We sell door hardware to builders' merchants and need our own overhead door closer for offices, shops and flats.
It is fixed to the face of the door, with an arm to a frame that lies flush with the door.

1. Doors: up to 950 mm wide and 60 kg, to EN 1154 size 3. That means a closing moment of 18 to 26 N m at the shut door and at least 6 N m at 90 degrees. Nobody should need more than 47 N m to open it.
2. The door must open to 180 degrees.
3. Closing time from 90 degrees must be adjustable from 3 s to 20 s at 20 °C. Once set to about 5 s, it must stay between 3 s and 25 s from 40 °C down to -15 °C.
4. The last part of the swing needs its own speed setting, starting somewhere between 10 and 25 degrees.
5. Life: 500,000 cycles without an oil leak.
6. People will shove the door shut, with up to 200 N at its edge. That must not break the closer.
7. It must fit doors already drilled to our template: four holes at 164 x 19 mm, for 5 mm countersunk wood screws.
8. Apart from its arm, it may take up 200 mm along the door and stand out 70 mm.
9. One stock item for left-hand and right-hand doors. The fitter needs at least 20 mm of adjustment in the arm.
10. Mass: 1.8 kg at most, as one person holds it overhead.
11. Volume: 200,000 a year, at a works cost of 9 euros or less.
12. We have presswork, welding, machining, gear cutting, grinding, heat treatment, moulding, plating and painting. Regular suppliers cover castings, extrusions, forgings, sintered parts, cold-headed parts, springs, bearings, seals and fasteners.

## Design

**Three times the moment at the latch**

The brief wants 18 N m at the shut door but only 6 N m at 90 degrees. A spring does the opposite: it is weakest with the door shut. The linkage has to make up the difference.

I put the shaft 175 mm from the hinge and consider a 225 mm arm sliding in a track. At the shut door its leverage is (175 + 225) / 225 = 1.8, so the shaft must give 10 N m there. With a folding arm I can set the forearm square to the frame, 50 mm beyond the shaft. Its line then passes 225 mm from the hinge and 50 mm from the shaft, a leverage of 4.5, and the shaft needs only 4 N m. At 90 degrees the leverage has fallen to about 1.0. The folding arm wins, with 225 mm in the main arm and 225 mm in the forearm as set.

A door opened to 180 degrees then holds the shaft 240 degrees from its rest stop, or 246 with the forearm at its shortest. A pinion of 13 teeth, module 1.25, has a pitch radius of 8.125 mm, so 35 mm of piston stroke gives 247 degrees.

**Getting a long spring into a short body**

The usual layout puts the pinion in a window through the piston, with the spring behind it. The window alone needs 35 + 19.5 mm, so the piston is about 70 mm long. Even a pair of springs that fills the bore, solid at an estimated 44 mm, takes some 82 mm at rest. With a 12 mm plug and 5.5 mm of floor and seat, the barrel comes to about 170 mm, and the template's screws, 164 mm apart, would lie under it.

So I put the cylinder beside the shaft and cut the rack on the outside of a hollow piston. The springs run inside it. The barrel shrinks to 148 mm, and the feet bring it to 180, inside the 200 allowed. The cylinder axis lies 39.8 mm from the door and the shaft 17.4 mm, inside a body 60 mm deep.

The springs' pocket is 24 mm in diameter. On centre it would leave 0.3 mm under the rack's roots. Moved 3 mm away from the rack, it leaves 3.3 mm.

I want about 620 N at rest and 1,210 N at full stroke. One spring in that pocket would need 4 mm wire and 22 active coils. It is solid at 96 mm, but the room at full stroke is 90.5 mm. Two nested springs, of 3.6 and 2.4 mm wire, are both solid at 79 mm. They are wound in opposite hands so that they don't tangle. The outer one reaches about 1,130 MPa at full stroke, so both need chrome-silicon wire, shot-peened and preset.

On the flush frame, the fitter winds the arm 13 degrees off its stop. That gives 651 N × 8.125 mm × 4.5 = 23.8 N m at the shut door. At 90 degrees it is 1,015 N × 8.125 mm × 1.01 = 8.3 N m.

**Oil, and a door that is shoved**

The piston's area is 855 mm², so the springs make 12 bar at 90 degrees and 14 at most. A 200 N shove at the edge of a door at 90 degrees would make over 250 bar if the oil had nowhere to go. A relief valve in the piston's head prevents that. Its spring presses a 3 mm ball with 10.7 N onto a 1.5 mm hole, so it lifts at 60 bar and is fully open at about 70. That leaves roughly 42 N m at the shaft, which becomes the load case for teeth, shaft and arm. A second ball valve lets oil pass freely while the door opens.

A piston ring would be dragged over the oil ports twice a cycle, half a million times. I seal by fit instead: a 32.97 h6 steel piston in a 33 H6 bore, with 0.03 to 0.06 mm of clearance. Aluminium shrinks more than steel, by 0.013 mm on this diameter from 20 to -15 °C, so the tightest pair still slides.

Two needles meter the closing oil. Each has a sloping notch 0.6 mm wide in its tip, a short orifice that depends little on the oil's warmth. Ten millimetres before rest, the piston's land covers the sweep port and uncovers the latch port. That is 12 to 20 degrees of door, depending on the forearm's length.

**What 200,000 a year pays for**

The body is die-cast in aluminium A380. Iron is 2.7 times as dense, which counts against it overhead, and an extrusion would need its feet and bosses added. Four slides and a cored back keep the walls near 3.6 mm. The cylinder is then fine-bored. Its thinnest pressurised wall, 2.3 mm beside a plug's seal, sees 7 MPa × 17.7 / 2.3 = 54 MPa at full relief pressure. Castings can be porous, so the bored body is impregnated before painting.

The same aluminium plug closes both ends of the cylinder. The piston is C45 bar, with induction-hardened teeth and ground lands. The pinion is 16MnCr5, hobbed, case-hardened and ground. Plain bearings with a friction of 0.1 would cost about 8 per cent of the shaft's torque each way, so it runs in two bought needle bearings.

The shaft has a 9.5 mm square and an M6 thread at each end. The arm goes on whichever end the door's hand asks for, and a moulded cap snaps over the other. The hub is 9 mm thick on 7.5 mm of square, so the arm screw clamps it against the shaft's ledge.

The main arm is forged in S355. At 42 N m its 22 x 6.5 mm section sees about 80 MPa edgeways. The forearm also pushes along it, 19 mm to one side, with up to 1,260 N, which adds 1,260 × 19 / 155 = 154 MPa. Some 240 MPa in all is within the steel's yield. The forearm has to take an M8 adjusting rod. A neck rolled from strip would have a seam through its thread, so this piece is forged too, with a hollow back into which the rod runs. The rod screws out 35 mm and still has 12 mm of thread in the neck. Shoe and knuckle are 2 mm strip, the one from a progressive die and the other from a multi-slide, and the rivets are cold-headed. The knuckle's cross pivot takes up a difference in height between body and shoe.

**Putting it together**

Balls driven into the port drillings are staked first, and then the front seal, bearing and thrust washer go in. The piston follows with its valves fitted, then the head plug. The pinion is meshed and closed in by the bearing plug. The springs go in next, and a press holds them down while the second plug is screwed home on a steel washer. Oil is filled through the needle holes, the needles go in, and their mouths are staked so that nobody can unscrew them completely. The riveted linkage then slips onto the square, and the arm screw, parked in the spare end, and the cap go on last.

**Against the brief**

- Closing moment: met. It is 23 to 24 N m before friction over the usable forearm lengths, and I estimate 21 after it. At 90 degrees it is 8.3 before friction and about 7 after it, against 6.
- Opening moment: met by estimate, about 28 N m of the 47 allowed.
- 180 degrees: met with the forearm at 225 mm, with nearly 7 degrees of shaft to spare. At the shortest forearm it is under one degree, or 0.12 mm of stroke, so the tolerances of piston and plugs must still be added up. Such a door needs its own stop.
- Closing times: to be tested. With the loosest fit and both needles shut, I estimate 21 s against the 20 asked. A 5.5 s setting should take about 14 s at -15 °C, and stay above 3.3 s at 40 °C with the loosest piston. If either limit is missed, pistons must be graded to their bores. The 3 s end is in reach: fully open, the notch is 0.46 mm deep at its seat, against 0.1 mm at 5.5 s.
- Latch zone: met, 12 to 20 degrees, with the shoe the normal way round. Turned end for end for more power, and with the shortest forearm, it falls to about 7, so a turned shoe needs the forearm near 225 mm.
- 500,000 cycles without a leak: to be tested. The springs' stress, the casting's porosity and wear of the shaft's O-rings are the risks. The springs' stress range has yet to be checked against the wire's fatigue limit.
- Shoving: to be tested at 200 N, once the teeth's root stress under 42 N m / 8.125 mm = 5,200 N is worked out. Turning the shoe end for end raises the latch moment to about 32 N m, above the size 3 band, for draughty doors. The forearm's push on a forced door then rises from 870 to 1,260 N, and the knuckle may take a slight set. This stays open: the knuckle's bending must be calculated, and its strip thickened if it yields. The buyer must say whether a turned shoe may be offered.
- Template: met, 164 x 19 mm.
- Size: met, 180 mm along the door and 60 mm out.
- Both hands: met.
- Arm adjustment: met. It is 35 mm in all, of which 27 is usable on a flush frame; beyond 235 mm the piston reaches its plug before the door is shut.
- Mass: met, 1.54 kg.
- Cost: not costed; suppliers' quotes and the works' own machining and assembly times must show whether it keeps to 9 euros. The cast body, the shared plug, the ringless piston and the pressed and headed linkage parts serve it. The two forgings and the ground fits work against it.

design.py (build123d, millimetres) builds the pieces and their assembly, and ends with product, the parts list, where each made piece names the folder of its shop programs. Its other words: bodies: what moves as one, the first standing still; joins: how the copies of a body hold; joints: a tree, each at 0 in the pose drawn; after: joints that move first; holds_by: the pair that keeps a setting, or hand, or load; stops: copies that meet at the end of a range; couples: gears, screws, belts and cables; springs: their two ends; order: each copy with the way it comes from, and how far; show: about six seconds of the product at work; stands: false if it is held, hung or bolted down; mounted: what a wall, door or bench holds; set: formed after fitting; comes_out: pulls right out; yearly: how many are made in a year; spec: the ratings, loads, sizes and flows of such a product; tolerances: datums, sizes and fits that matter, by piece. Part 1 of 2:

FILE: design.py
"""Overhead door closer: a pinion drives a hollow piston against two springs, and two needles meter the oil that lets it back."""
from math import acos, atan2, cos, degrees, hypot, pi, radians, sin, sqrt, tan

from build123d import *


# Body
OVERALL, BODY_L, BODY_W, BODY_H, BEVEL = 180, 148, 41.6, 60, 12
DRAFT, CORE_DRAFT, EDGE_R = 0.8, 2, 0.8
FOOT_H, FOOT_TIP, FOOT_ROOT = 8, 28, 77
FIX_X, FIX_Y, FIX_D, FIX_SINK_D, FIX_SINK = 164, 19, 5.5, 9.7, 2
BOSS_D, BOSS_Y = 31, 25.5
PANEL_X, PANEL_L, PANEL_W, PANEL_DEEP = 49, 38, 10, 0.5  # the name panel, left blank
WALL, PORT_BOSS_D = 3.6, 7  # cored back
CROSS_RIB = [(28, BODY_W / 2), (28, -12), (22, -16), (22, -BODY_W / 2)]  # width, and the y where it has it
VALVE_RIBS = [(11.6, -BODY_L / 2), (10, -62.5), (7.9, -41), (7.9, -29)]  # width, and the x where it starts; each rib ends with its gallery

# Cylinder and end plugs
BORE_D, BORE_Z = 33, 39.8
PLUG_X, PLUG_L, PLUG_FLANGE_D, PLUG_FLANGE, PLUG_LAND = 73, 12, 37.4, 1.2, 1.2
PLUG_THREAD, PLUG_PITCH, PLUG_THREAD_END, PLUG_NOSE_D = 35, 1.5, 10, 32.8
PLUG_FLOOR, PLUG_CUP_D, PLUG_KEY_PITCH, PLUG_KEY_D, PLUG_KEY_DEEP = 4.5, 30, 22, 4.2, 2.5
CORD, CORD_ROOM, GROOVE_W = 1.5, 1.2, 2.3  # static O-rings, squeezed by a fifth
PLUG_GROOVE_D, PLUG_GROOVE = 33, PLUG_FLANGE + PLUG_LAND
PLUG_SEAL_D = PLUG_GROOVE_D + 2 * CORD_ROOM
PLUG_LAND_D = PLUG_SEAL_D - 0.1
LEAD_IN, CUP_LEAD_IN, LEAD_ANGLE = 0.5, 0.3, 30  # a seat's mouth is wider than the O-ring or bearing cup that enters it
TAP_LEAD = 3  # pitches that a blind thread is tapped beyond its screw

# Rack and pinion
MODULE, TEETH, SHIFT, PRESSURE, BACKLASH, GEAR_W = 1.25, 13, 0.3, 20, 0.08, 20
PITCH_R, RACK_PITCH, RACK_LINE = MODULE * TEETH / 2, MODULE * pi, 13.9
TIP_R, ROOT_R = PITCH_R + (1 + SHIFT) * MODULE, PITCH_R - (1.25 - SHIFT) * MODULE
RACK_TOP = RACK_LINE + MODULE  # the teeth stand on a flat: 12 wide at their tips, 16 where they roll
SHAFT_Z = BORE_Z - RACK_LINE - PITCH_R - SHIFT * MODULE
RACK_GAPS = [(k + 0.5) * RACK_PITCH for k in range(-11, 2)]  # x at rest, with a tooth of the rack over the shaft

# Shaft and bearings
SHAFT_END, SQUARE, SQUARE_Y, SQUARE_PLAY, SHAFT_CHAMFER = 34, 9.5, 26.5, 0.04, 0.6  # the arm slips onto either square by hand
LEDGE = 5.4  # the arm seats on a ledge this far from the axis; beyond it a ramp leads the shaft seal up onto the journal
SCREW_D, SCREW_L, SCREW_TAPPED, SCREW_DRILLED, SCREW_SINK_D = 6, 10, 10.2, 13.5, 7  # M6 for the arm screw
BEARING_BORE, BEARING_D, BEARING_W = 12, 16, 10  # HK1210
JOURNAL_D, SEAT_D, THRUST_Y, SEAT_Y = 11.99, 15.97, 11.15, 21.3  # the journals are h6, and the seats R6, for light metal
THRUST_BORE, THRUST_D, THRUST_T, THRUST_SUNK = 12.1, 18, 1, 0.6  # DIN 988 shims, whose bore is 12 D12, keep the ends of the teeth off the aluminium; a recess centres the front one
SHAFT_CORD, SEAL_D, SEAL_Y, EXIT_D = 2, 15.3, 23.9, 12.2
GLAND_THREAD, GLAND_PITCH, GLAND_FACE, GLAND_GROOVE_D = 22, 1, 22, 20.2  # bearing plug
GLAND_REGISTER, GLAND_PLAY = 2.4, 0.01  # a register in the bored seal seat holds the rear bearing in line with the front one
GLAND_SEAL_D, GLAND_GROOVE_Y, GLAND_THREAD_Y = GLAND_GROOVE_D + 2 * CORD_ROOM, GLAND_FACE - GLAND_REGISTER, THRUST_Y + GLAND_PITCH
GLAND_NECK_D, GLAND_NECK = 30.2, 2  # the cap snaps into this neck on the bearing plug, or into its twin on the front boss
SPANNER_PITCH, SPANNER_D, SPANNER_DEEP = 25, 2.5, 1.8
CAP_H, CAP_WALL, CAP_PLAY, CAP_LUGS, CAP_LUG_ANGLE = 21, 1.2, 0.4, 3, 30

# Piston, measured from its head face, its two valves and the springs
REST_X, STROKE = PLUG_L - PLUG_X, 35
PISTON_D, PISTON_L, WAIST_D, PISTON_CHAMFER = BORE_D - 0.03, -2 * REST_X - STROKE, 32.6, 0.3
LAND_FROM, LAND_TO, WAIST_TO = 6, 17.5, 70
PORT_FLAT, SCALLOP_D, SCALLOP_TO = 13, 16, 9.5  # a flat ahead of the sealing land opens the inlets; its scallop keeps the latch inlet open to the end
HOLLOW_D, HOLLOW_OFF, CROWN = 24, 3, 3  # the springs' pocket lies away from the rack, and leaves 1.2 tooth depths under the roots
NOSE_D, NOSE_L = 22, 5.8
CHECK_BALL, CHECK_POCKET_D, CHECK_SEAT_D, CHECK_SEAT, CHECK_LIFT, PIN_D, PIN_L = 4, 5, 2.5, 1.8, 0.8, 2, 20
BALL_AT = CHECK_SEAT - sqrt(CHECK_BALL**2 - CHECK_SEAT_D**2) / 2
PIN_AT = BALL_AT - CHECK_LIFT - (CHECK_BALL + PIN_D) / 2
# The springs make 12 bar at 90 degrees and 14 at most. Only a door that is forced shut lifts the relief ball, from 60 bar to 70 at full lift
RELIEF_OFF, RELIEF_BALL, RELIEF_POCKET_D, RELIEF_POCKET, RELIEF_SEAT_D, RELIEF_OUT_D, RELIEF_LIFT = 6.4, 3, 3.6, 2.1, 1.5, 2, 0.35
CUP_D, CUP_TIGHT, CUP_L, CUP_LEAD, CUP_HOLE, CUP_FLANGE_D, CUP_FLANGE = 5, 0.06, 3, 0.2, 4, 6, 1
RELIEF_AT = sqrt(RELIEF_BALL**2 - RELIEF_SEAT_D**2) / 2 - NOSE_L
RELIEF_SPRING_AT = RELIEF_AT + 1
# Springs: outside diameter, wire, active coils, free and fitted length. The nested pair gives 620 to 1210 N: EN 1154 size 3
SPRING_SEAT_D, SPRING_SEAT_HOLE, SPRING_SEAT_T = 28, 4, 1  # a steel washer, on which the plug turns as it is screwed home
SPRING_X, SPRING_END, SPRING_Z = REST_X + CROWN, PLUG_X - PLUG_FLOOR - SPRING_SEAT_T, BORE_Z + HOLLOW_OFF
OUTER_SPRING = (23.2, 3.6, 20, 163.5, SPRING_END - SPRING_X)
INNER_SPRING = (15, 2.4, 31, 160, SPRING_END - SPRING_X)  # wound left-handed, so that the outer one guides it without tangling
RELIEF_SPRING = (3.3, 0.5, 6.5, 8, RELIEF_POCKET - RELIEF_SPRING_AT)
SWING = degrees(STROKE / PITCH_R)

# Speed needles, measured from their slotted face, and oil ways
VALVE_Y, VALVE_Z, VALVE_D, VALVE_THREAD, VALVE_PITCH = 7.5, 16, 8, 7, 0.75
VALVE_BORE_X, VALVE_SEAT_X, VALVE_SEAT_D, VALVE_SEAT_L, GALLERY_D = -65.2, -42, 5, 5, 4.9  # a stock drill of this size reaches the pinion's chamber from the end face
PORT_D, STOPPER_D, STOPPER_HOLE_D, STOPPER_DEEP = 2, 4, 3.9, 6
STAKE_X, STAKE_LIP, STAKE_T = -73.7, 0.5, 0.7  # the mouths are staked over needles and gallery balls, so that none can come out
# At this stroke, about 15 degrees of door, the closing piston's land covers the sweep inlet and uncovers the latch outlet
CHANGEOVER = 10
SWEEP_IN, LATCH_IN, LATCH_OUT = REST_X + LAND_FROM + CHANGEOVER, REST_X + SCALLOP_TO - PORT_D / 2, REST_X + LAND_TO + CHANGEOVER
PORTS = [(SWEEP_IN, VALVE_Y), (LATCH_IN, -VALVE_Y), (LATCH_OUT, -VALVE_Y)]
GALLERIES = [(-PITCH_R, VALVE_Y), (LATCH_OUT + 1, -VALVE_Y)]  # where each ends: sweep in the pinion's chamber, latch at its outlet
NEEDLE_HEAD_D, NEEDLE_HEAD, NEEDLE_GROOVE, SLOT_W, SLOT_DEEP = 7.8, 4.8, 1.7, 1.2, 1.2
NEEDLE_RELIEF_D, NEEDLE_RELIEF, NEEDLE_THREAD_END, NEEDLE_STEM_D = 5.9, 1.8, 14, 5.4
NEEDLE_TIP_D, NEEDLE_TIP, NEEDLE_CHAMFER = VALVE_SEAT_D - 0.04, 4, 0.3
# The oil is metered by a sloping notch in the tip: a short orifice that passes dirt, and depends little on the oil's warmth
NOTCH_W, NOTCH_SLOPE, NOTCH_FROM = 0.6, 0.2, 0.3
NEEDLE_TRAVEL, NEEDLE_LIFT = 2.6, 0.8  # at this lift the sweep from 90 degrees takes 5.5 s; 14 s at -15 C, and 4.5 s at 40 C
SHUT_X = STAKE_X + STAKE_T + NEEDLE_TRAVEL
NEEDLE_X, NEEDLE_SEAT = SHUT_X - NEEDLE_LIFT, VALVE_SEAT_X - SHUT_X
NEEDLE_L, VALVE_THREAD_X = NEEDLE_SEAT + NEEDLE_TIP, SHUT_X + NEEDLE_THREAD_END + TAP_LEAD * VALVE_PITCH
NEEDLE_SHUT, NEEDLE_OPEN = [360 * lift / VALVE_PITCH for lift in (NEEDLE_LIFT, NEEDLE_LIFT - NEEDLE_TRAVEL)]

# Main arm
ARM_L, ARM_W, ARM_NECK_W, ARM_END_W, ARM_T, ARM_RISE, ARM_EDGE_R = 225, 23.2, 22, 20.6, 6.5, 11, 1.5
HUB_W, HUB_L, HUB_T, HUB_ARC_R, PAD_L, PAD_T, FORGE_DRAFT = 24, 27, 9, 26, 23, 4.5, 5
HUB_Y = -SQUARE_Y - HUB_T / 2
PAD_Y = HUB_Y - ARM_RISE - PAD_T / 2

# Forearm, measured from the elbow and set to its shortest
FOLD, REACH = 25.4, 207.5
FORE_L, FORE_W, FORE_T, TAPER_FROM, TAPER_TO, NECK_D, NECK_DROP = 150.5, 21.5, 10, 92, 130, 12, 2.1
TROUGH = [(13, 13), (TAPER_FROM, 13), (116, 7.5)]  # place and width along its floor
TROUGH_FLOOR, TROUGH_R, TROUGH_DRAFT = 2.3, 3, 7
ELBOW_D, WASHER_D, WASHER_T, RIVET_PLAY = 8, 16, 1.6, 0.15
ELBOW_BOSS_D, ELBOW_BOSS, ELBOW_PLAY = 15, 0.6, 0.4  # a faced boss on the back sets the elbow's end play
ELBOW_GAP = WASHER_T + ELBOW_PLAY + ELBOW_BOSS
FORE_Y = PAD_Y - ELBOW_GAP - FORE_T / 2
ROD_THREAD, ROD_PITCH, ROD_D = 8, 1.25, 7.2
ROD_IN, NECK_TAPPED, NECK_CORE_D, NECK_DRILLED = 47, 39.5, 6.8, 42
LONGEST = 360 * 35 / ROD_PITCH  # the rod screws out by 35, and still has 1.5 diameters of thread in the neck
NUT_AF, NUT_T = 12, 5
EYE_D, EYE_T, EYE_TIP, EYE_FLAT, EYE_HOLE = 10, 4, 6.5, 10, 5  # the header leaves the flats with square shoulders

# Knuckle and shoe
SHEET, KNUCKLE_L, KNUCKLE_W, KNUCKLE_GAP, KNUCKLE_LEAN, KNUCKLE_BEND_R = 2, 17, 11.2, 4.7, 39, 1  # the eye closes well past its rivet's middle, so that a door forced shut can't wedge it open
SHOE_L, SHOE_W, SHOE_END_H, SHOE_BEND_R, EAR_R = 59, 16, 5.5, 1.5, 7.2
PIVOT_D, PIVOT_H, PIVOT_OFF, LOOP_PLAY = 8, 12, 8, 0.2
SHOE_FIX, SHOE_FIX_D = 45, 5.2
KNUCKLE_SWING, SHOE_SWING = (-124.8, 123.2), (-74, 125)
EYE_AT = REACH - KNUCKLE_L
ROD_L = EYE_AT - FORE_L + ROD_IN
ROD_THREAD_FROM = EYE_AT - FORE_L - NUT_T - ROD_PITCH / 2

# Shouldered rivets: head diameter and height, hole and length of the shoulder, hole and length of the tail, set head
ELBOW_RIVET = (10, 1.2, ELBOW_D, FORE_T + ELBOW_GAP, 6, PAD_T, 9, 2)
KNUCKLE_RIVET = (7.5, 2.2, EYE_HOLE, SHEET + KNUCKLE_GAP, 4, SHEET, 5.5, 1.6)
SHOE_RIVET = (9.4, 1.8, PIVOT_D, SHOE_W - SHEET, 4.5, SHEET, 7, 1.6)

POINT = 0.3  # length of a twist drill's point, in diameters
ON_BASE = (Align.CENTER, Align.CENTER, Align.MIN)


def section(*points):
    """Half the section of a round piece, as (radius, height)."""
    with BuildSketch(Plane.XZ) as sketch:
        Polygon(*points, align=None)
    return sketch.sketch


def drill(plane, *steps):
    """Cuts drilled holes along the plane's normal, each with its point; each step is (diameter, depth)."""
    for d, depth in steps:
        revolve(plane * section((0, 0), (d / 2, 0), (d / 2, depth), (0, depth + POINT * d)), Axis(plane.origin, plane.z_dir), mode=Mode.SUBTRACT)


def bore(plane, *steps):
    """Cuts a stepped hole along the plane's normal; each step is (diameter, from, to)."""
    for d, start, end in steps:
        with Locations(plane.offset((start + end) / 2)):
            Cylinder(d / 2, abs(end - start), mode=Mode.SUBTRACT)


def lead_in(plane, d, size=LEAD_IN, angle=LEAD_ANGLE):
    """Cuts a cone in the mouth of a hole that runs along the plane's normal."""
    depth = size / tan(radians(angle))
    revolve(plane * section((0, 0), (d / 2 + size, 0), (d / 2, depth), (0, depth)), Axis(plane.origin, plane.z_dir), mode=Mode.SUBTRACT)


def across(y, z=0):
    """The plane of a cross section at y, centred at height z."""
    return Plane((0, y, z), (1, 0, 0), (0, -1, 0))


def rib(width):
    """The section of a drafted rib that hangs down round a hole at the origin."""
    with BuildSketch() as sketch:
        with BuildLine():
            arc = CenterArc((0, 0), width / 2, 180 + CORE_DRAFT, 180 - 2 * CORE_DRAFT)
            Polyline(arc @ 1, arc @ 1 + (arc % 1) * SHAFT_Z, arc @ 0 - (arc % 0) * SHAFT_Z, arc @ 0)
        make_face()
    return sketch.sketch


def make_back_core():
    """The room in the body's back, which leaves an even wall round the bores and oil ways."""
    with BuildPart() as core:
        for width, start in [*VALVE_RIBS, (0, 0)]:
            with BuildSketch(Plane.YZ) as room:
                with Locations((0, -2)):
                    Trapezoid(BODY_W - 2 * WALL + 1, BORE_Z - 6, 90 - CORE_DRAFT, align=(Align.CENTER, Align.MIN))
                with Locations((0, BORE_Z)):
                    Circle(BORE_D / 2 + WALL, mode=Mode.SUBTRACT)
                if width:
                    with Locations(*[(y, VALVE_Z) for end, y in GALLERIES if end > start]):
                        add(rib(width), mode=Mode.SUBTRACT)
                fillet(room.vertices().filter_by_position(Axis.Y, VALVE_Z, BORE_Z), EDGE_R)
            step = Plane((start, 0, VALVE_Z), z_dir=Vector(1, 0, 0).rotate(Axis.Y, CORE_DRAFT))  # the ribs' steps are drafted like their sides
            add(extrude(amount=BODY_L / 2, both=True, mode=Mode.PRIVATE).split(step))
        with BuildSketch(Plane.XZ):
            Trapezoid(BODY_L - 2 * WALL, BORE_Z, 90 - CORE_DRAFT, align=(Align.CENTER, Align.MIN))
        extrude(amount=BODY_W, both=True, mode=Mode.INTERSECT)
        for width, y in CROSS_RIB:
            with BuildSketch(across(y, SHAFT_Z)):
                add(rib(width))
        loft(ruled=True, mode=Mode.SUBTRACT)
        with BuildSketch(), Locations(*PORTS):
            Circle(PORT_BOSS_D / 2)
        extrude(amount=BORE_Z - BEVEL, taper=-CORE_DRAFT, mode=Mode.SUBTRACT)
    return core.part


def make_casting(stock=0):
    """The body with its cored back, before it is bored; stock is left on the rear boss for facing."""
    with BuildPart() as casting:
        with BuildSketch():
            Rectangle(BODY_L, BODY_W)
        extrude(amount=BODY_H, taper=DRAFT)
        chamfer(casting.edges().filter_by(Axis.X).group_by(Axis.Z)[-1], BEVEL)
        with BuildSketch():
            Polygon((0, -BODY_W / 2), (FOOT_ROOT, -BODY_W / 2), (OVERALL / 2, -FOOT_TIP / 2), (OVERALL / 2, FOOT_TIP / 2), (FOOT_ROOT, BODY_W / 2), (0, BODY_W / 2), align=None)
            mirror(about=Plane.YZ)
        extrude(amount=FOOT_H, taper=DRAFT)
        fillet(casting.edges().filter_by(lambda e: e.center().Z > 1), EDGE_R)
        bevel = casting.faces().filter_by(GeomType.PLANE).filter_by(lambda f: f.normal_at().Y < -0.5 and f.normal_at().Z > 0.5)[0]
        with BuildSketch(Plane(bevel.center(), (1, 0, 0), bevel.normal_at())), Locations((PANEL_X, 0)):
            RectangleRounded(PANEL_L, PANEL_W, 1.5)
        extrude(amount=-PANEL_DEEP, taper=50, mode=Mode.SUBTRACT)
        for way, face in ((-1, BOSS_Y), (1, GLAND_FACE + stock)):
            with BuildSketch(Plane((0, way * (BODY_W / 2 - 1), SHAFT_Z), (1, 0, 0), (0, way, 0))):
                Circle(BOSS_D / 2 + 0.2)
            extrude(amount=face - BODY_W / 2 + 1, taper=3)
        fillet(casting.faces().sort_by(Axis.Y)[0].edges(), EDGE_R)
        cone = FOOT_H - FIX_SINK - (FIX_SINK_D - FIX_D) / 2 + 0.4
        screw_seat = Solid.revolve(section((0, 0), (FIX_D / 2, 0), (FIX_D / 2 + 0.2, cone), (FIX_SINK_D / 2 - 0.2, FOOT_H - FIX_SINK), (FIX_SINK_D / 2, FOOT_H), (0, FOOT_H)).face(), 360, Axis.Z)
        with GridLocations(FIX_X, FIX_Y, 2, 2):
            add(screw_seat, mode=Mode.SUBTRACT)
        add(make_back_core(), mode=Mode.SUBTRACT)
    return casting.part


# The steps at each end of the cylinder and along the shaft: diameter, and where it ends
PLUG_TAPPED_X = PLUG_X - PLUG_THREAD_END - TAP_LEAD * PLUG_PITCH
CYLINDER_MOUTH = [(PLUG_FLANGE_D + 0.2, PLUG_X - PLUG_FLANGE), (PLUG_SEAL_D, PLUG_X - PLUG_GROOVE - GROOVE_W - 0.3),
                  (PLUG_THREAD, PLUG_TAPPED_X), (PLUG_THREAD - PLUG_PITCH, PLUG_TAPPED_X - 2.5)]
CROSS_BORE = [(GLAND_SEAL_D, GLAND_GROOVE_Y - GROOVE_W - 0.2), (GLAND_THREAD, GLAND_THREAD_Y - TAP_LEAD * GLAND_PITCH), (GLAND_THREAD - GLAND_PITCH, THRUST_SUNK - THRUST_Y),
              (THRUST_D + 0.3, -THRUST_Y), (SEAT_D, -SEAT_Y), (SEAL_D, -SEAL_Y), (EXIT_D, -BOSS_Y)]
# Drills for a needle, from the end face, and for a port, from the back: diameter and depth
VALVE_CORE_D, VALVE_TAPPED, VALVE_SINK = VALVE_THREAD - VALVE_PITCH, BODY_L / 2 + VALVE_THREAD_X, 0.7
VALVE_HOLE = [(VALVE_D, BODY_L / 2 + VALVE_BORE_X), (VALVE_CORE_D, BODY_L / 2 + VALVE_SEAT_X - POINT * (VALVE_CORE_D - VALVE_SEAT_D))]
PORT_HOLE = [(STOPPER_HOLE_D, STOPPER_DEEP), (PORT_D, BORE_Z - BEVEL)]


def make_bored_body():
    with BuildPart() as body:
        add(make_casting())
        for way in (-1, 1):
            bore(Plane((0, 0, BORE_Z), z_dir=(way, 0, 0)), (BORE_D, 0, BODY_L / 2), *[(d, x, BODY_L / 2) for d, x in CYLINDER_MOUTH])
            lead_in(Plane((way * (PLUG_X - PLUG_FLANGE), 0, BORE_Z), z_dir=(-way, 0, 0)), PLUG_SEAL_D)
        bore(Plane((0, 0, SHAFT_Z), z_dir=(0, 1, 0)), *[(d, y, BOSS_Y) for d, y in CROSS_BORE])
        lead_in(across(GLAND_FACE, SHAFT_Z), GLAND_SEAL_D)
        lead_in(across(-THRUST_Y, SHAFT_Z), SEAT_D, CUP_LEAD_IN)
        with BuildSketch(across(-GLAND_FACE, SHAFT_Z)):
            Circle(BOSS_D / 2 + 1)
            Circle(GLAND_NECK_D / 2, mode=Mode.SUBTRACT)
        extrude(amount=GLAND_NECK, mode=Mode.SUBTRACT)
        for x, y in GALLERIES:
            valve = Plane((-BODY_L / 2, y, VALVE_Z), z_dir=(1, 0, 0))
            drill(valve, *VALVE_HOLE, (GALLERY_D, BODY_L / 2 + x))
            bore(valve, (VALVE_THREAD, 0, VALVE_TAPPED), (VALVE_SEAT_D, 0, BODY_L / 2 + VALVE_SEAT_X + VALVE_SEAT_L))
            lead_in(valve, VALVE_D, VALVE_SINK, 45)
        for x, y in PORTS:
            drill(Plane((x, y, 0)), *PORT_HOLE)
    return body.part


def make_body():
    """As staked: a ring punch sinks a groove round each small mouth, and drives a lip into it."""
    mouths = [*[(Plane((STAKE_X, y, VALVE_Z), z_dir=(1, 0, 0)), VALVE_D / 2) for _, y in GALLERIES], *[(Plane((x, y, 0)), STOPPER_HOLE_D / 2) for x, y in PORTS]]
    with BuildPart() as body:
        add(make_bored_body())
        for plane, r in mouths:
            axis = Axis(plane.origin, plane.z_dir)
            revolve(plane * section((r - STAKE_LIP, 0), (r + 2 * STAKE_LIP, 0), (r + 2 * STAKE_LIP, STAKE_T), (r - STAKE_LIP, STAKE_T)), axis)
            revolve(plane * section((r - 0.2, -0.2), (r + 1.4, -0.2), (r + 0.6, STAKE_T - 0.1)), axis, mode=Mode.SUBTRACT)
    return body.part

def make_end_plug():
    """Outer face at z = 0, with four holes for a pin spanner. The cup takes the springs' ends, or the piston's nose."""
    land, groove, thread, nose = PLUG_LAND_D / 2, PLUG_GROOVE_D / 2, PLUG_THREAD / 2, PLUG_NOSE_D / 2
    with BuildPart() as plug:
        revolve(section((0, 0), (PLUG_FLANGE_D / 2, 0), (PLUG_FLANGE_D / 2, PLUG_FLANGE), (land, PLUG_FLANGE), (land, PLUG_GROOVE), (groove, PLUG_GROOVE),
                        (groove, PLUG_GROOVE + GROOVE_W), (thread, PLUG_GROOVE + GROOVE_W), (thread, PLUG_THREAD_END), (nose, PLUG_THREAD_END + thread - nose), (nose, PLUG_L),
                        (PLUG_CUP_D / 2 + 0.3, PLUG_L), (PLUG_CUP_D / 2, PLUG_FLOOR), (0, PLUG_FLOOR)))
        fillet(plug.edges().filter_by_position(Axis.Z, PLUG_FLOOR - 0.1, PLUG_FLOOR + 0.1), EDGE_R)
        with BuildSketch(), PolarLocations(PLUG_KEY_PITCH / 2, 4):
            Circle(PLUG_KEY_D / 2)
        extrude(amount=PLUG_KEY_DEEP, taper=2 * CORE_DRAFT, mode=Mode.SUBTRACT)
    return plug.part


def make_spring_seat():
    return make_ring(SPRING_SEAT_HOLE, SPRING_SEAT_D, SPRING_SEAT_T)


def make_bearing_plug():
    """z is the distance from the body's middle. The cap snaps behind the flange."""
    register, groove, thread = (GLAND_SEAL_D - GLAND_PLAY) / 2, GLAND_GROOVE_D / 2, GLAND_THREAD / 2
    with BuildPart() as plug:
        revolve(section((0, THRUST_Y), (thread - GLAND_PITCH, THRUST_Y), (thread, GLAND_THREAD_Y), (thread, GLAND_GROOVE_Y - GROOVE_W), (groove, GLAND_GROOVE_Y - GROOVE_W),
                        (groove, GLAND_GROOVE_Y), (register, GLAND_GROOVE_Y), (register, GLAND_FACE), (GLAND_NECK_D / 2, GLAND_FACE), (GLAND_NECK_D / 2, GLAND_FACE + GLAND_NECK),
                        (BOSS_D / 2, GLAND_FACE + GLAND_NECK), (BOSS_D / 2, BOSS_Y - 0.6), (BOSS_D / 2 - 0.6, BOSS_Y), (0, BOSS_Y)))
        bore(Plane.XY, (SEAT_D, 0, SEAT_Y), (SEAL_D, 0, SEAL_Y), (EXIT_D, 0, BOSS_Y))
        lead_in(Plane.XY.offset(THRUST_Y), SEAT_D, CUP_LEAD_IN)
        for way in (-1, 1):
            drill(Plane((way * SPANNER_PITCH / 2, 0, BOSS_Y), z_dir=(0, 0, -1)), (SPANNER_D, SPANNER_DEEP))
    return plug.part


# Drills for the piston's valves, from the nose: diameter and depth
CHECK_HOLE = [(CHECK_POCKET_D, NOSE_L + CHECK_SEAT - POINT * (CHECK_POCKET_D - CHECK_SEAT_D)), (CHECK_SEAT_D, NOSE_L + CROWN + 1)]
RELIEF_HOLE = [(CUP_D, CUP_HOLE), (RELIEF_POCKET_D, NOSE_L + RELIEF_POCKET - POINT * (RELIEF_POCKET_D - RELIEF_SPRING[0])), (RELIEF_OUT_D, NOSE_L + CROWN + 1)]


def make_piston():
    """Head face at z = 0, teeth toward +x. The rack's flat runs out at the skirt, and takes the oil back to the springs' side."""
    land, waist = PISTON_D / 2, WAIST_D / 2
    with BuildPart() as piston:
        revolve(section((0, -NOSE_L), (NOSE_D / 2, -NOSE_L), (NOSE_D / 2, 0), (land - PISTON_CHAMFER, 0), (land, PISTON_CHAMFER), (land, LAND_TO), (waist, LAND_TO + land - waist),
                        (waist, WAIST_TO - land + waist), (land, WAIST_TO), (land, PISTON_L - PISTON_CHAMFER), (land - PISTON_CHAMFER, PISTON_L), (0, PISTON_L)))
        bore(Plane((-HOLLOW_OFF, 0, 0)), (HOLLOW_D, CROWN, PISTON_L))
        half, flank = RACK_PITCH / 4, tan(radians(PRESSURE)) * MODULE
        with BuildSketch(Plane.XZ):
            for height, start, end in ((PORT_FLAT, 0, LAND_FROM), (RACK_TOP, LAND_TO, PISTON_L)):
                with Locations((height, start)):
                    Rectangle(land, end - start, align=Align.MIN)
            with Locations(*[(RACK_LINE, x - REST_X) for x in RACK_GAPS]):
                Polygon((-1.25 * MODULE, 1.25 * flank - half), (2 * MODULE, -half - 2 * flank), (2 * MODULE, half + 2 * flank), (-1.25 * MODULE, half - 1.25 * flank), align=None)
        extrude(amount=land, both=True, mode=Mode.SUBTRACT)
        bore(Plane((0, -VALVE_Y, SCALLOP_TO - SCALLOP_D / 2), z_dir=(1, 0, 0)), (SCALLOP_D, PORT_FLAT, land))
        for x, steps in ((0, CHECK_HOLE), (-RELIEF_OFF, RELIEF_HOLE)):
            drill(Plane((x, 0, -NOSE_L)), *steps)
        bore(Plane((0, 0, PIN_AT), z_dir=(0, 1, 0)), (PIN_D, -land, land))
    return piston.part


def make_relief_seat():
    """A cup, with its seat and the underside of its flange at z = 0. The oil presses the flange onto the piston's nose."""
    outer, inner, seat = (CUP_D + CUP_TIGHT) / 2, RELIEF_POCKET_D / 2, RELIEF_SEAT_D / 2
    with BuildPart() as cup:
        revolve(section((seat, -CUP_FLANGE), (CUP_FLANGE_D / 2, -CUP_FLANGE), (CUP_FLANGE_D / 2, 0), (outer, 0), (outer, CUP_L - 2 * CUP_LEAD), (outer - CUP_LEAD, CUP_L),
                        (inner, CUP_L), (inner, 0), (seat, 0)))
    return cup.part


def make_pinion():
    base = PITCH_R * cos(radians(PRESSURE))

    def flank(r, side):
        involute = lambda a: tan(a) - a
        half = (RACK_PITCH / 2 + 2 * SHIFT * MODULE * tan(radians(PRESSURE)) - BACKLASH) / (2 * PITCH_R)
        angle = half + involute(radians(PRESSURE)) - involute(acos(min(base / r, 1)))
        return r * cos(angle), side * r * sin(angle)

    with BuildSketch() as tooth:
        with BuildLine():
            for side in (-1, 1):
                Polyline((0, 0), flank(base, side))
                Spline([flank(base + (TIP_R - base) * k / 5, side) for k in range(6)])
            RadiusArc(flank(TIP_R, 1), flank(TIP_R, -1), TIP_R)
        make_face()
    with BuildPart() as pinion:
        Cylinder(JOURNAL_D / 2, 2 * SHAFT_END)
        chamfer(pinion.faces().sort_by(Axis.Z)[-1].edges(), SHAFT_CHAMFER)
        side, beyond = (SQUARE - SQUARE_PLAY) / 2, JOURNAL_D / 2 + 0.1
        flat = extrude(section((side - SHAFT_CHAMFER, SHAFT_END), (side, SHAFT_END - SHAFT_CHAMFER), (side, SQUARE_Y), (LEDGE, SQUARE_Y),
                               (beyond, SQUARE_Y - (beyond - LEDGE) / tan(radians(LEAD_ANGLE))), (beyond, SHAFT_END)), beyond, both=True, mode=Mode.PRIVATE)
        with PolarLocations(0, 4):
            add(flat, mode=Mode.SUBTRACT)
        core, tapped = SCREW_D / 2 - 0.5, SHAFT_END - SCREW_TAPPED  # the arm screw's thread
        revolve(section((0, SHAFT_END), (SCREW_SINK_D / 2, SHAFT_END), (SCREW_D / 2, SHAFT_END - 0.5), (SCREW_D / 2, tapped), (core, tapped),
                        (core, SHAFT_END - SCREW_DRILLED), (0, SHAFT_END - SCREW_DRILLED - 0.6 * core)), mode=Mode.SUBTRACT)
        split(bisect_by=Plane.XY)
        mirror(about=Plane.XY)
        with BuildSketch():
            Circle(ROOT_R)
            with PolarLocations(0, TEETH):
                add(tooth.sketch)
        extrude(amount=GEAR_W / 2, both=True)
    return pinion.part


def make_needle():
    """Slotted face at z = 0. The tip runs in the reamed seat, and the cone behind it shuts the valve."""
    head, groove, thread, stem, tip = NEEDLE_HEAD_D / 2, VALVE_D / 2 - CORD_ROOM, VALVE_THREAD / 2, NEEDLE_STEM_D / 2, NEEDLE_TIP_D / 2
    relief, groove_end, cone_end = NEEDLE_RELIEF_D / 2, NEEDLE_GROOVE + GROOVE_W, NEEDLE_SEAT + VALVE_SEAT_D / 2 - tip
    with BuildPart() as needle:
        revolve(section((0, 0), (head, 0), (head, NEEDLE_GROOVE), (groove, NEEDLE_GROOVE), (groove, groove_end), (head, groove_end), (head, NEEDLE_HEAD),
                        (relief, NEEDLE_HEAD), (relief, NEEDLE_HEAD + NEEDLE_RELIEF), (thread, NEEDLE_HEAD + NEEDLE_RELIEF), (thread, NEEDLE_THREAD_END), (stem, NEEDLE_THREAD_END + thread - stem),
                        (stem, cone_end - stem + tip), (tip, cone_end), (tip, NEEDLE_L - NEEDLE_CHAMFER), (tip - NEEDLE_CHAMFER, NEEDLE_L), (0, NEEDLE_L)))
        Box(VALVE_D, SLOT_W, SLOT_DEEP, align=ON_BASE, mode=Mode.SUBTRACT)
        floor = [(tip - NOTCH_SLOPE * (z - NEEDLE_SEAT - NOTCH_FROM), z) for z in (NEEDLE_SEAT - NEEDLE_TIP, NEEDLE_L)]
        extrude(section(*floor, (head, NEEDLE_L)), NOTCH_W / 2, both=True, mode=Mode.SUBTRACT)
    return needle.part


def make_cap():
    """Rim at z = 0. The lugs have a lead-in below and a ramp above; the wall bends between them."""
    inner = BOSS_D / 2 + CAP_PLAY
    neck, top = GLAND_NECK_D / 2, inner - CAP_H * tan(radians(CORE_DRAFT))
    with BuildPart() as cap:
        revolve(section((inner, 0), (inner + CAP_WALL, 0), (top + CAP_WALL, CAP_H), (0, CAP_H), (0, CAP_H - CAP_WALL), (top, CAP_H - CAP_WALL)))
        fillet(cap.edges().group_by(Axis.Z)[-1], 1 + CAP_WALL)
        fillet(cap.edges().filter_by(GeomType.CIRCLE).filter_by_position(Axis.Z, CAP_H - CAP_WALL - 0.01, CAP_H - CAP_WALL + 0.01), 1)
        crest = GLAND_NECK - 0.2 - (BOSS_D - GLAND_NECK_D) / 2
        lug = Solid.revolve(section((inner, 0), (inner, crest + inner - neck), (neck, crest), (neck, crest - 0.3)).face(), CAP_LUG_ANGLE, Axis.Z)
        with PolarLocations(0, CAP_LUGS):
            add(lug)
    return cap.part


def rounded_end(face, y):
    """Half of an arm's last section, turned about the pivot at y."""
    return Solid.revolve(face.split(Plane.YZ), 180, Axis((0, y, 0), (0, 0, 1)))


# Sections of the main arm: place along it, height of the parting line, width, thickness
ARM_SECTIONS = [(HUB_L / 4, 0, ARM_NECK_W, ARM_T), (HUB_L / 2, 0, ARM_NECK_W, ARM_T), (HUB_L, 0.7, ARM_W, ARM_T), (ARM_L - PAD_L, ARM_RISE, ARM_END_W, ARM_T),
                (ARM_L - PAD_L + 1.5, ARM_RISE, ARM_END_W, PAD_T), (ARM_L, ARM_RISE, ARM_END_W, PAD_T)]


def make_arm_forging():
    """Shaft at the origin, arm along +y, cranked toward +z to pass over the door."""
    with BuildPart() as arm:
        with BuildSketch() as hub:
            Rectangle(HUB_W, HUB_L + 2)
            for way in (-1, 1):
                with Locations((0, way * (HUB_ARC_R - HUB_L / 2))):
                    Circle(HUB_ARC_R, mode=Mode.INTERSECT)
            fillet(hub.vertices(), 2)
        extrude(amount=HUB_T / 2, taper=FORGE_DRAFT)
        fillet(arm.edges().group_by(Axis.Z)[-1], 1)
        mirror(about=Plane.XY)
        for y, z, width, thick in ARM_SECTIONS:
            with BuildSketch(across(y, z)) as cut:
                Trapezoid(width, thick / 2, 90 - FORGE_DRAFT, align=(Align.CENTER, Align.MIN))
                fillet(cut.vertices().group_by(Axis.Y)[-1], ARM_EDGE_R)
                mirror(about=Plane.XZ)
        loft(ruled=True)
        add(rounded_end(cut.sketch.face(), ARM_L))
    return arm.part


def make_main_arm():
    with BuildPart() as arm:
        add(make_arm_forging())
        Box(SQUARE, SQUARE, 2 * HUB_T, mode=Mode.SUBTRACT)
        bore(Plane((0, ARM_L, ARM_RISE)), (ELBOW_RIVET[4], -PAD_T, PAD_T))
    return arm.part


# Sections from the flat to the neck: how far the change has gone, and the place
TAPER = [(0, TAPER_FROM), (0.02, TAPER_FROM + 3), (0.5, (TAPER_FROM + TAPER_TO) / 2), (0.98, TAPER_TO - 3), (1, TAPER_TO)]


def make_forearm_forging(stock=0, boss_stock=0):
    """Elbow at the origin, neck toward -y; stock is left on the neck's end and on the boss for facing."""
    with BuildPart() as arm:
        with BuildSketch(across(0)) as flat:
            SlotOverall(FORE_W, FORE_T)
        extrude(amount=TAPER_FROM)
        add(rounded_end(flat.sketch.face(), 0))
        for share, y in TAPER:
            with BuildSketch(across(-y, -share * NECK_DROP)) as neck:
                SlotOverall(FORE_W + share * (NECK_D + 0.2 - FORE_W), FORE_T + share * (NECK_D - FORE_T))
        loft()
        extrude(neck.sketch, FORE_L + stock - TAPER_TO, dir=(0, -1, 0))
        with BuildSketch():
            Circle(ELBOW_BOSS_D / 2)
        extrude(amount=-FORE_T / 2 - ELBOW_BOSS - boss_stock, taper=FORGE_DRAFT)
        with BuildPart(mode=Mode.SUBTRACT) as trough:
            with BuildSketch(Plane.XY.offset(TROUGH_FLOOR)) as floor:
                outline = [(way * width / 2, -y) for way in (1, -1) for y, width in TROUGH[::way]]
                Polygon(*outline, align=None)
                fillet(floor.vertices(), TROUGH_R + 0.3)
            extrude(amount=NECK_D, dir=(0, 0, -1), taper=-TROUGH_DRAFT)
            fillet(trough.edges().group_by(Axis.Z)[-1], TROUGH_R)
    return arm.part


def make_forearm():
    with BuildPart() as arm:
        add(make_forearm_forging())
        bore(Plane.XY, (ELBOW_D, -FORE_T, FORE_T))
        mouth = Plane((0, -FORE_L, -NECK_DROP), z_dir=(0, 1, 0))
        bore(mouth, (ROD_THREAD, 0, NECK_TAPPED))
        drill(mouth, (NECK_CORE_D, NECK_DRILLED))
    return arm.part


ROD_EYE = [(0, -EYE_TIP), (EYE_D / 2 - 2, -EYE_TIP), (EYE_D / 2 - 0.6, 1.2 - EYE_TIP), (EYE_D / 2, 3 - EYE_TIP), (EYE_D / 2, EYE_D / 2 - 1), (ROD_D / 2, EYE_FLAT - 2)]


def make_rod():
    """Eye at the origin, its hole along x."""
    thread = ROD_THREAD / 2
    with BuildPart() as rod:
        revolve(section(*ROD_EYE, (ROD_D / 2, ROD_THREAD_FROM), (thread, ROD_THREAD_FROM), (thread, ROD_L), (0, ROD_L)))
        with Locations(*[(way * (EYE_T + EYE_D) / 2, 0, EYE_FLAT) for way in (-1, 1)]):
            Box(EYE_D, 2 * EYE_D, 2 * EYE_FLAT, align=(Align.CENTER, Align.CENTER, Align.MAX), mode=Mode.SUBTRACT)
        bore(Plane.YZ, (EYE_HOLE, -EYE_T, EYE_T))
    return rod.part


# The knuckle's middle line: an eye closed round the shoe rivet, two short leaning runs, and two parallel legs
LOOP_R, KINK_R, LEG_X = (PIVOT_D - RIVET_PLAY + LOOP_PLAY + SHEET) / 2, KNUCKLE_BEND_R + SHEET / 2, (KNUCKLE_GAP + SHEET) / 2
KNUCKLE_RUN = ((LOOP_R + KINK_R) * cos(radians(KNUCKLE_LEAN)) - KINK_R - LEG_X) / sin(radians(KNUCKLE_LEAN))


def make_knuckle():
    """Shoe rivet along z at the origin, legs toward +y."""
    with BuildPart() as knuckle:
        with BuildSketch():
            with BuildLine():
                loop = CenterArc((0, 0), LOOP_R, -90, 90 + KNUCKLE_LEAN)
                run = Line(loop @ 1, loop @ 1 + (loop % 1) * KNUCKLE_RUN)
                kink = JernArc(run @ 1, run % 1, KINK_R, -KNUCKLE_LEAN)
                Line(kink @ 1, (LEG_X, KNUCKLE_L + KNUCKLE_W / 2))
            trace(line_width=SHEET)
            mirror(about=Plane.YZ)
        extrude(amount=KNUCKLE_W / 2, both=True)
        with BuildSketch(Plane.YZ):
            SlotCenterToCenter(2 * KNUCKLE_L, KNUCKLE_W)
        extrude(amount=KNUCKLE_W, both=True, mode=Mode.INTERSECT)
        bore(Plane((0, KNUCKLE_L, 0), z_dir=(1, 0, 0)), (KNUCKLE_RIVET[2], -KNUCKLE_W, 0), (KNUCKLE_RIVET[4], 0, KNUCKLE_W))
    return knuckle.part


def ear_outline():
    """An ear's top edge as (x, height): a shoulder, the peak that is rounded about the pivot, and the other shoulder."""
    ends = [(PIVOT_OFF + way * SHOE_L / 2, SHOE_END_H) for way in (1, -1)]
    a, b = [atan2(PIVOT_H - z, abs(x)) + pi / 2 - acos(EAR_R / hypot(x, PIVOT_H - z)) for x, z in ends]
    lean, rise = (a - b) / 2, EAR_R / cos((a + b) / 2)
    return [ends[0], (rise * sin(lean), PIVOT_H + rise * cos(lean)), ends[1]]


def make_shoe():
    """Mounting face at z = 0, under the pivot."""
    right, peak, left = ear_outline()
    with BuildPart() as shoe:
        with BuildSketch(Plane.YZ) as channel:
            Rectangle(SHOE_W, 3 * PIVOT_H, align=(Align.CENTER, Align.MIN))
            fillet(channel.vertices().group_by(Axis.Y)[0], SHOE_BEND_R + SHEET)
            with Locations((0, SHEET)):
                RectangleRounded(SHOE_W - 2 * SHEET, 4 * PIVOT_H, SHOE_BEND_R, align=(Align.CENTER, Align.MIN), mode=Mode.SUBTRACT)
        extrude(amount=SHOE_L, both=True)
        with BuildSketch(Plane.XZ) as ear:
            Polygon((left[0], 0), (right[0], 0), right, peak, left, align=None)
            fillet(ear.vertices().sort_by(Axis.Y)[-1], EAR_R)
            fillet(ear.vertices().filter_by_position(Axis.Y, SHOE_END_H - 0.1, SHOE_END_H + 0.1), SHEET / 2)
        extrude(amount=SHOE_W, both=True, mode=Mode.INTERSECT)
        bore(Plane((0, 0, PIVOT_H), z_dir=(0, 1, 0)), (SHOE_RIVET[2], -SHOE_W, 0), (SHOE_RIVET[4], 0, SHOE_W))
        with Locations(*[(PIVOT_OFF + way * SHOE_FIX / 2, 0, SHEET) for way in (-1, 1)]):
            Hole(SHOE_FIX_D / 2, SHEET)
    return shoe.part


def make_rivet(head_d, head_h, hole, shoulder, tail_hole, tail, set_d, set_h):
    """As set. The head's underside is at z = 0, and the shank points to +z."""
    with BuildPart() as rivet:
        with BuildSketch(Plane.XZ) as half:
            z = -head_h
            for d, length in ((head_d, head_h), (hole - RIVET_PLAY, shoulder), (tail_hole - RIVET_PLAY, tail), (set_d, set_h)):
                with Locations((0, z)):
                    Rectangle(d / 2, length, align=Align.MIN)
                z += length
            ends = half.vertices().group_by(Axis.Y)
            fillet([ends[0].sort_by(Axis.X)[-1], ends[-1].sort_by(Axis.X)[-1]], 0.5)
        revolve()
    return rivet.part


def make_elbow_rivet():
    return make_rivet(*ELBOW_RIVET)


def make_knuckle_rivet():
    return make_rivet(*KNUCKLE_RIVET)


def make_shoe_rivet():
    return make_rivet(*SHOE_RIVET)


def make_ring(inside, outside, length):
    with BuildPart() as ring:
        Cylinder(outside / 2, length, align=ON_BASE)
        Hole(inside / 2)
    return ring.part

def make_spring(outside, wire, coils, free, fitted):
    return make_ring(outside - 2 * wire, outside, fitted)


def make_o_ring(inside, cord):
    with BuildPart() as ring:
        Torus((inside + cord) / 2, cord / 2)
    return ring.part


def make_ball(d):
    with BuildPart() as ball:
        Sphere(d / 2)
    return ball.part


def make_nut():
    corner = NUT_AF / sqrt(3)
    with BuildPart() as nut:
        with BuildSketch():
            RegularPolygon(corner, 6)
        extrude(amount=NUT_T)
        revolve(section((ROD_THREAD / 2, 0), (NUT_AF / 2 - 0.2, 0), (corner + 0.1, 0.7), (corner + 0.1, NUT_T - 0.7), (NUT_AF / 2 - 0.2, NUT_T), (ROD_THREAD / 2, NUT_T)), mode=Mode.INTERSECT)
    return nut.part


def make_arm_screw():
    with BuildPart() as screw:
        Cylinder(6, 4.6, align=ON_BASE)
        fillet(screw.edges().sort_by(Axis.Z)[-1], 2.5)
        with Locations((0, 0, -SCREW_L / 2)):
            Cylinder(SCREW_D / 2, SCREW_L)
    return screw.part


# Places
def along_x(x, y=0, z=BORE_Z, way=1):
    return Location(Plane((x, y, z), (0, 0, -1), (way, 0, 0)))


def along_y(y, z=SHAFT_Z, way=1, x=0):
    return Location(Plane((x, y, z), (1, 0, 0), (0, way, 0)))


ELBOW_Z = SHAFT_Z + ARM_L
DOWN_ARM = Vector(-sin(radians(FOLD)), 0, -cos(radians(FOLD)))
CROSS = Vector(cos(radians(FOLD)), 0, -sin(radians(FOLD)))
ELBOW = Vector(0, FORE_Y, ELBOW_Z)
NECK, EYE, PIVOT = [ELBOW + Vector(0, NECK_DROP, 0) + DOWN_ARM * length for length in (FORE_L, EYE_AT, REACH)]
SHOE_Y = PIVOT.Y - KNUCKLE_W / 2 - SHEET + SHOE_W / 2  # a lightly pressed wave washer takes up the end play, so that the forearm doesn't rattle
RELIEF_Z = BORE_Z + RELIEF_OFF
# When fitted to a door with a flush frame, the forearm stands square to the frame at 225, the middle of its range; set shorter, it adds preload
HINGE_X, HINGE_Z, SHOE_FROM_HINGE, SHOE_Z = -175, 5, 225, PIVOT_H


def door(angle):
    """Joint values with the door open by angle: seen from the door, the shoe swings about the hinge."""
    shoe = Vector(HINGE_X, 0, HINGE_Z - SHAFT_Z) + Vector(SHOE_FROM_HINGE, 0, SHOE_Z - HINGE_Z).rotate(Axis.Y, angle)
    span = shoe.length
    arm = (degrees(atan2(shoe.X, shoe.Z) - acos((ARM_L**2 + span**2 - REACH**2) / (2 * ARM_L * span)))) % 360
    elbow = -degrees(acos((ARM_L**2 + REACH**2 - span**2) / (2 * ARM_L * REACH))) - FOLD
    return {"arm": round(arm, 1), "elbow": round(elbow, 1), "shoe": round(angle - arm - elbow, 1)}


if __name__ == "__main__":
    end_plug, needle, bearing = make_end_plug(), make_needle(), make_ring(BEARING_BORE, BEARING_D, BEARING_W)
    assembly = Compound(children=[
        Location() * make_body(),  # Body-1
        *[along_x(-way * PLUG_X, way=way) * end_plug for way in (1, -1)],  # End plug
        *[along_x(way * (PLUG_X - PLUG_GROOVE - GROOVE_W / 2)) * make_o_ring(33, CORD) for way in (-1, 1)],  # End plug seal
        along_x(REST_X) * make_piston(),  # Piston-1
        along_x(REST_X + BALL_AT) * make_ball(CHECK_BALL),  # Check ball-1
        along_y(-PIN_L / 2, BORE_Z, x=REST_X + PIN_AT) * make_ring(1.2, PIN_D, PIN_L),  # Ball pin-1
        along_x(REST_X - NOSE_L, z=RELIEF_Z) * make_relief_seat(),  # Relief seat-1
        along_x(REST_X + RELIEF_AT, z=RELIEF_Z) * make_ball(RELIEF_BALL),  # Relief ball-1
        along_x(REST_X + RELIEF_SPRING_AT, z=RELIEF_Z) * make_spring(*RELIEF_SPRING),  # Relief spring-1
        along_x(SPRING_X, z=SPRING_Z) * make_spring(*OUTER_SPRING),  # Outer spring-1
        along_x(SPRING_X, z=SPRING_Z) * make_spring(*INNER_SPRING),  # Inner spring-1
        along_x(SPRING_END) * make_spring_seat(),  # Spring seat-1
        along_y(0) * Rot(0, 0, 90) * make_pinion(),  # Pinion-1
        *[along_y(way * (SEAT_Y - BEARING_W), way=way) * bearing for way in (-1, 1)],  # Needle bearing
        *[along_y(way * (THRUST_Y - THRUST_T), way=way) * make_ring(THRUST_BORE, THRUST_D, THRUST_T) for way in (-1, 1)],  # Thrust washer
        *[along_y(way * (SEAT_Y + SEAL_Y) / 2) * make_o_ring(BEARING_BORE, SHAFT_CORD) for way in (-1, 1)],  # Shaft seal
        along_y(0) * make_bearing_plug(),  # Bearing plug-1
        along_y(GLAND_GROOVE_Y - GROOVE_W / 2) * make_o_ring(20, CORD),  # Bearing plug seal-1
        *[along_x(NEEDLE_X, y, VALVE_Z) * needle for _, y in GALLERIES],  # Speed needle
        *[along_x(NEEDLE_X + NEEDLE_GROOVE + GROOVE_W / 2, y, VALVE_Z) * make_o_ring(5.5, CORD) for _, y in GALLERIES],  # Needle seal
        *[Pos(x, y, STOPPER_DEEP / 2) * make_ball(STOPPER_D) for x, y in PORTS],  # Gallery ball
        along_y(SHAFT_END) * make_ring(6.4, 14, 1.5),  # Lock washer-1
        along_y(SHAFT_END + 1.5) * make_arm_screw(),  # Arm screw-1
        along_y(GLAND_FACE) * make_cap(),  # Shaft cap-1
        along_y(HUB_Y, way=-1) * make_main_arm(),  # Main arm-1
        along_y(PAD_Y, ELBOW_Z, -1) * make_ring(8.4, WASHER_D, WASHER_T),  # Elbow washer-1
        along_y(PAD_Y - ELBOW_RIVET[3], ELBOW_Z) * make_elbow_rivet(),  # Elbow rivet-1
        Location(Plane(ELBOW, CROSS, (0, -1, 0))) * make_forearm(),  # Forearm-1
        Location(Plane(NECK, CROSS, DOWN_ARM)) * Rot(0, 0, 8) * make_nut(),  # Lock nut-1
        Location(Plane(EYE, CROSS, -DOWN_ARM)) * make_rod(),  # Rod-1
        Location(Plane(PIVOT, CROSS, (0, -1, 0))) * make_knuckle(),  # Knuckle-1
        Location(Plane(EYE - CROSS * (KNUCKLE_GAP / 2 + SHEET), z_dir=CROSS)) * make_knuckle_rivet(),  # Knuckle rivet-1
        Pos(PIVOT.X, SHOE_Y, PIVOT.Z - PIVOT_H) * make_shoe(),  # Shoe-1
        along_y(PIVOT.Y + KNUCKLE_W / 2, PIVOT.Z, x=PIVOT.X) * make_ring(8.4, 15, 0.5),  # Wave washer-1
        along_y(SHOE_Y - SHOE_W / 2, PIVOT.Z, x=PIVOT.X) * make_shoe_rivet(),  # Shoe rivet-1
    ])

X, Y, Z, BACK_X, BACK_Y, BACK_Z = [1, 0, 0], [0, 1, 0], [0, 0, 1], [-1, 0, 0], [0, -1, 0], [0, 0, -1]
BLACK = "black paint"


def thread(male, d, pitch, start, end):
    return {"male": male, "d": d, "pitch": pitch, "from": start, "to": end}


def put(copy, way, travel):
    return {"put": copy if isinstance(copy, list) else [copy], "from": way, "travel": travel}


product = {
    "name": "Overhead door closer",
    "yearly": 200000,
    "pieces": {
        # The bored casting is impregnated against porosity before it is painted
        "Body": {"folder": "body", "material": "aluminium A380", "finish": BLACK, "set": True, "threads": [
            *[thread(False, PLUG_THREAD, PLUG_PITCH, [way * CYLINDER_MOUTH[1][1], 0, BORE_Z], [way * CYLINDER_MOUTH[2][1], 0, BORE_Z]) for way in (-1, 1)],
            thread(False, GLAND_THREAD, GLAND_PITCH, [0, CROSS_BORE[0][1], SHAFT_Z], [0, CROSS_BORE[1][1], SHAFT_Z]),
            *[thread(False, VALVE_THREAD, VALVE_PITCH, [VALVE_BORE_X, y, VALVE_Z], [VALVE_THREAD_X, y, VALVE_Z]) for _, y in GALLERIES]]},
        "End plug": {"folder": "end_plug", "material": "aluminium A380", "finish": BLACK,
                     "threads": [thread(True, PLUG_THREAD, PLUG_PITCH, [0, 0, PLUG_GROOVE + GROOVE_W], [0, 0, PLUG_THREAD_END])]},
        "Bearing plug": {"folder": "bearing_plug", "material": "aluminium A380", "finish": "aluminium",
                         "threads": [thread(True, GLAND_THREAD, GLAND_PITCH, [0, 0, GLAND_THREAD_Y], [0, 0, GLAND_GROOVE_Y - GROOVE_W])]},
        "Piston": {"folder": "piston", "material": "steel C45", "finish": "steel"},
        "Pinion": {"folder": "pinion", "material": "case-hardening steel 16MnCr5", "finish": "blackened steel"},
        # The two return springs are chrome-silicon wire, shot-peened and preset
        "Outer spring": {"folder": "outer_spring", "material": "spring steel", "finish": "steel"},
        "Inner spring": {"folder": "inner_spring", "material": "spring steel", "finish": "steel"},
        "Spring seat": {"folder": "spring_seat", "material": "spring steel", "finish": "steel"},
        "Relief spring": {"folder": "relief_spring", "material": "spring steel", "finish": "steel"},
        "Relief seat": {"folder": "relief_seat", "material": "brass C360", "finish": "brass"},
        "Speed needle": {"folder": "speed_needle", "material": "brass C360", "finish": "brass",
                         "threads": [thread(True, VALVE_THREAD, VALVE_PITCH, [0, 0, NEEDLE_HEAD + NEEDLE_RELIEF], [0, 0, NEEDLE_THREAD_END])]},
        "Shaft cap": {"folder": "shaft_cap", "material": "PP", "finish": "black plastic"},
        "Main arm": {"folder": "main_arm", "material": "structural steel S355", "finish": BLACK},
        "Forearm": {"folder": "forearm", "material": "mild steel S235", "finish": BLACK,
                    "threads": [thread(False, ROD_THREAD, ROD_PITCH, [0, -FORE_L, -NECK_DROP], [0, NECK_TAPPED - FORE_L, -NECK_DROP])]},
        "Rod": {"folder": "rod", "material": "cold-heading steel C10C", "finish": "blackened steel",
                "threads": [thread(True, ROD_THREAD, ROD_PITCH, [0, 0, ROD_THREAD_FROM], [0, 0, ROD_L])]},
        "Knuckle": {"folder": "knuckle", "material": "steel DC01", "finish": BLACK},
        "Shoe": {"folder": "shoe", "material": "steel DC01", "finish": BLACK},
        **{f"{name} rivet": {"folder": f"{name.lower()}_rivet", "material": "cold-heading steel C10C", "finish": "blackened steel", "set": True} for name in ("Elbow", "Knuckle", "Shoe")},
        "Lock nut": {"bought": "JIS B1181 small thin nut M8, 12 across flats", "material": "steel", "finish": "blackened steel",
                     "threads": [thread(False, ROD_THREAD, ROD_PITCH, [0, 0, 0], [0, 0, NUT_T])]},
        "Needle bearing": {"bought": "drawn-cup needle roller bearing HK1210", "material": "steel", "finish": "steel", "grams": 4.6},
        "Thrust washer": {"bought": "shim ring DIN 988 12x18x1", "material": "steel", "finish": "steel"},
        "Ball pin": {"bought": "spring pin ISO 8752 2x20", "material": "spring steel", "finish": "steel"},
        "Check ball": {"bought": "BALL 4"},
        "Relief ball": {"bought": "BALL 3"},
        "Gallery ball": {"bought": "BALL 4"},
        "End plug seal": {"bought": "ORING 33x1.5", "material": "rubber NBR"},
        "Bearing plug seal": {"bought": "ORING 20x1.5", "material": "rubber NBR"},
        "Shaft seal": {"bought": "ORING 12x2", "material": "rubber NBR"},
        "Needle seal": {"bought": "ORING 5.5x1.5", "material": "rubber NBR"},
        "Wave washer": {"bought": "wave spring washer DIN 137 A8, 8.4 x 15 x 0.5", "material": "spring steel", "finish": "blackened steel"},
        "Elbow washer": {"bought": "NYLON M8", "finish": "black plastic"},
        # Screw and washer travel in the spare end of the shaft; the fitter puts the arm on the end that the door's hand asks for, and clamps it with them
        "Arm screw": {"bought": "ISO7045 M6x10"},
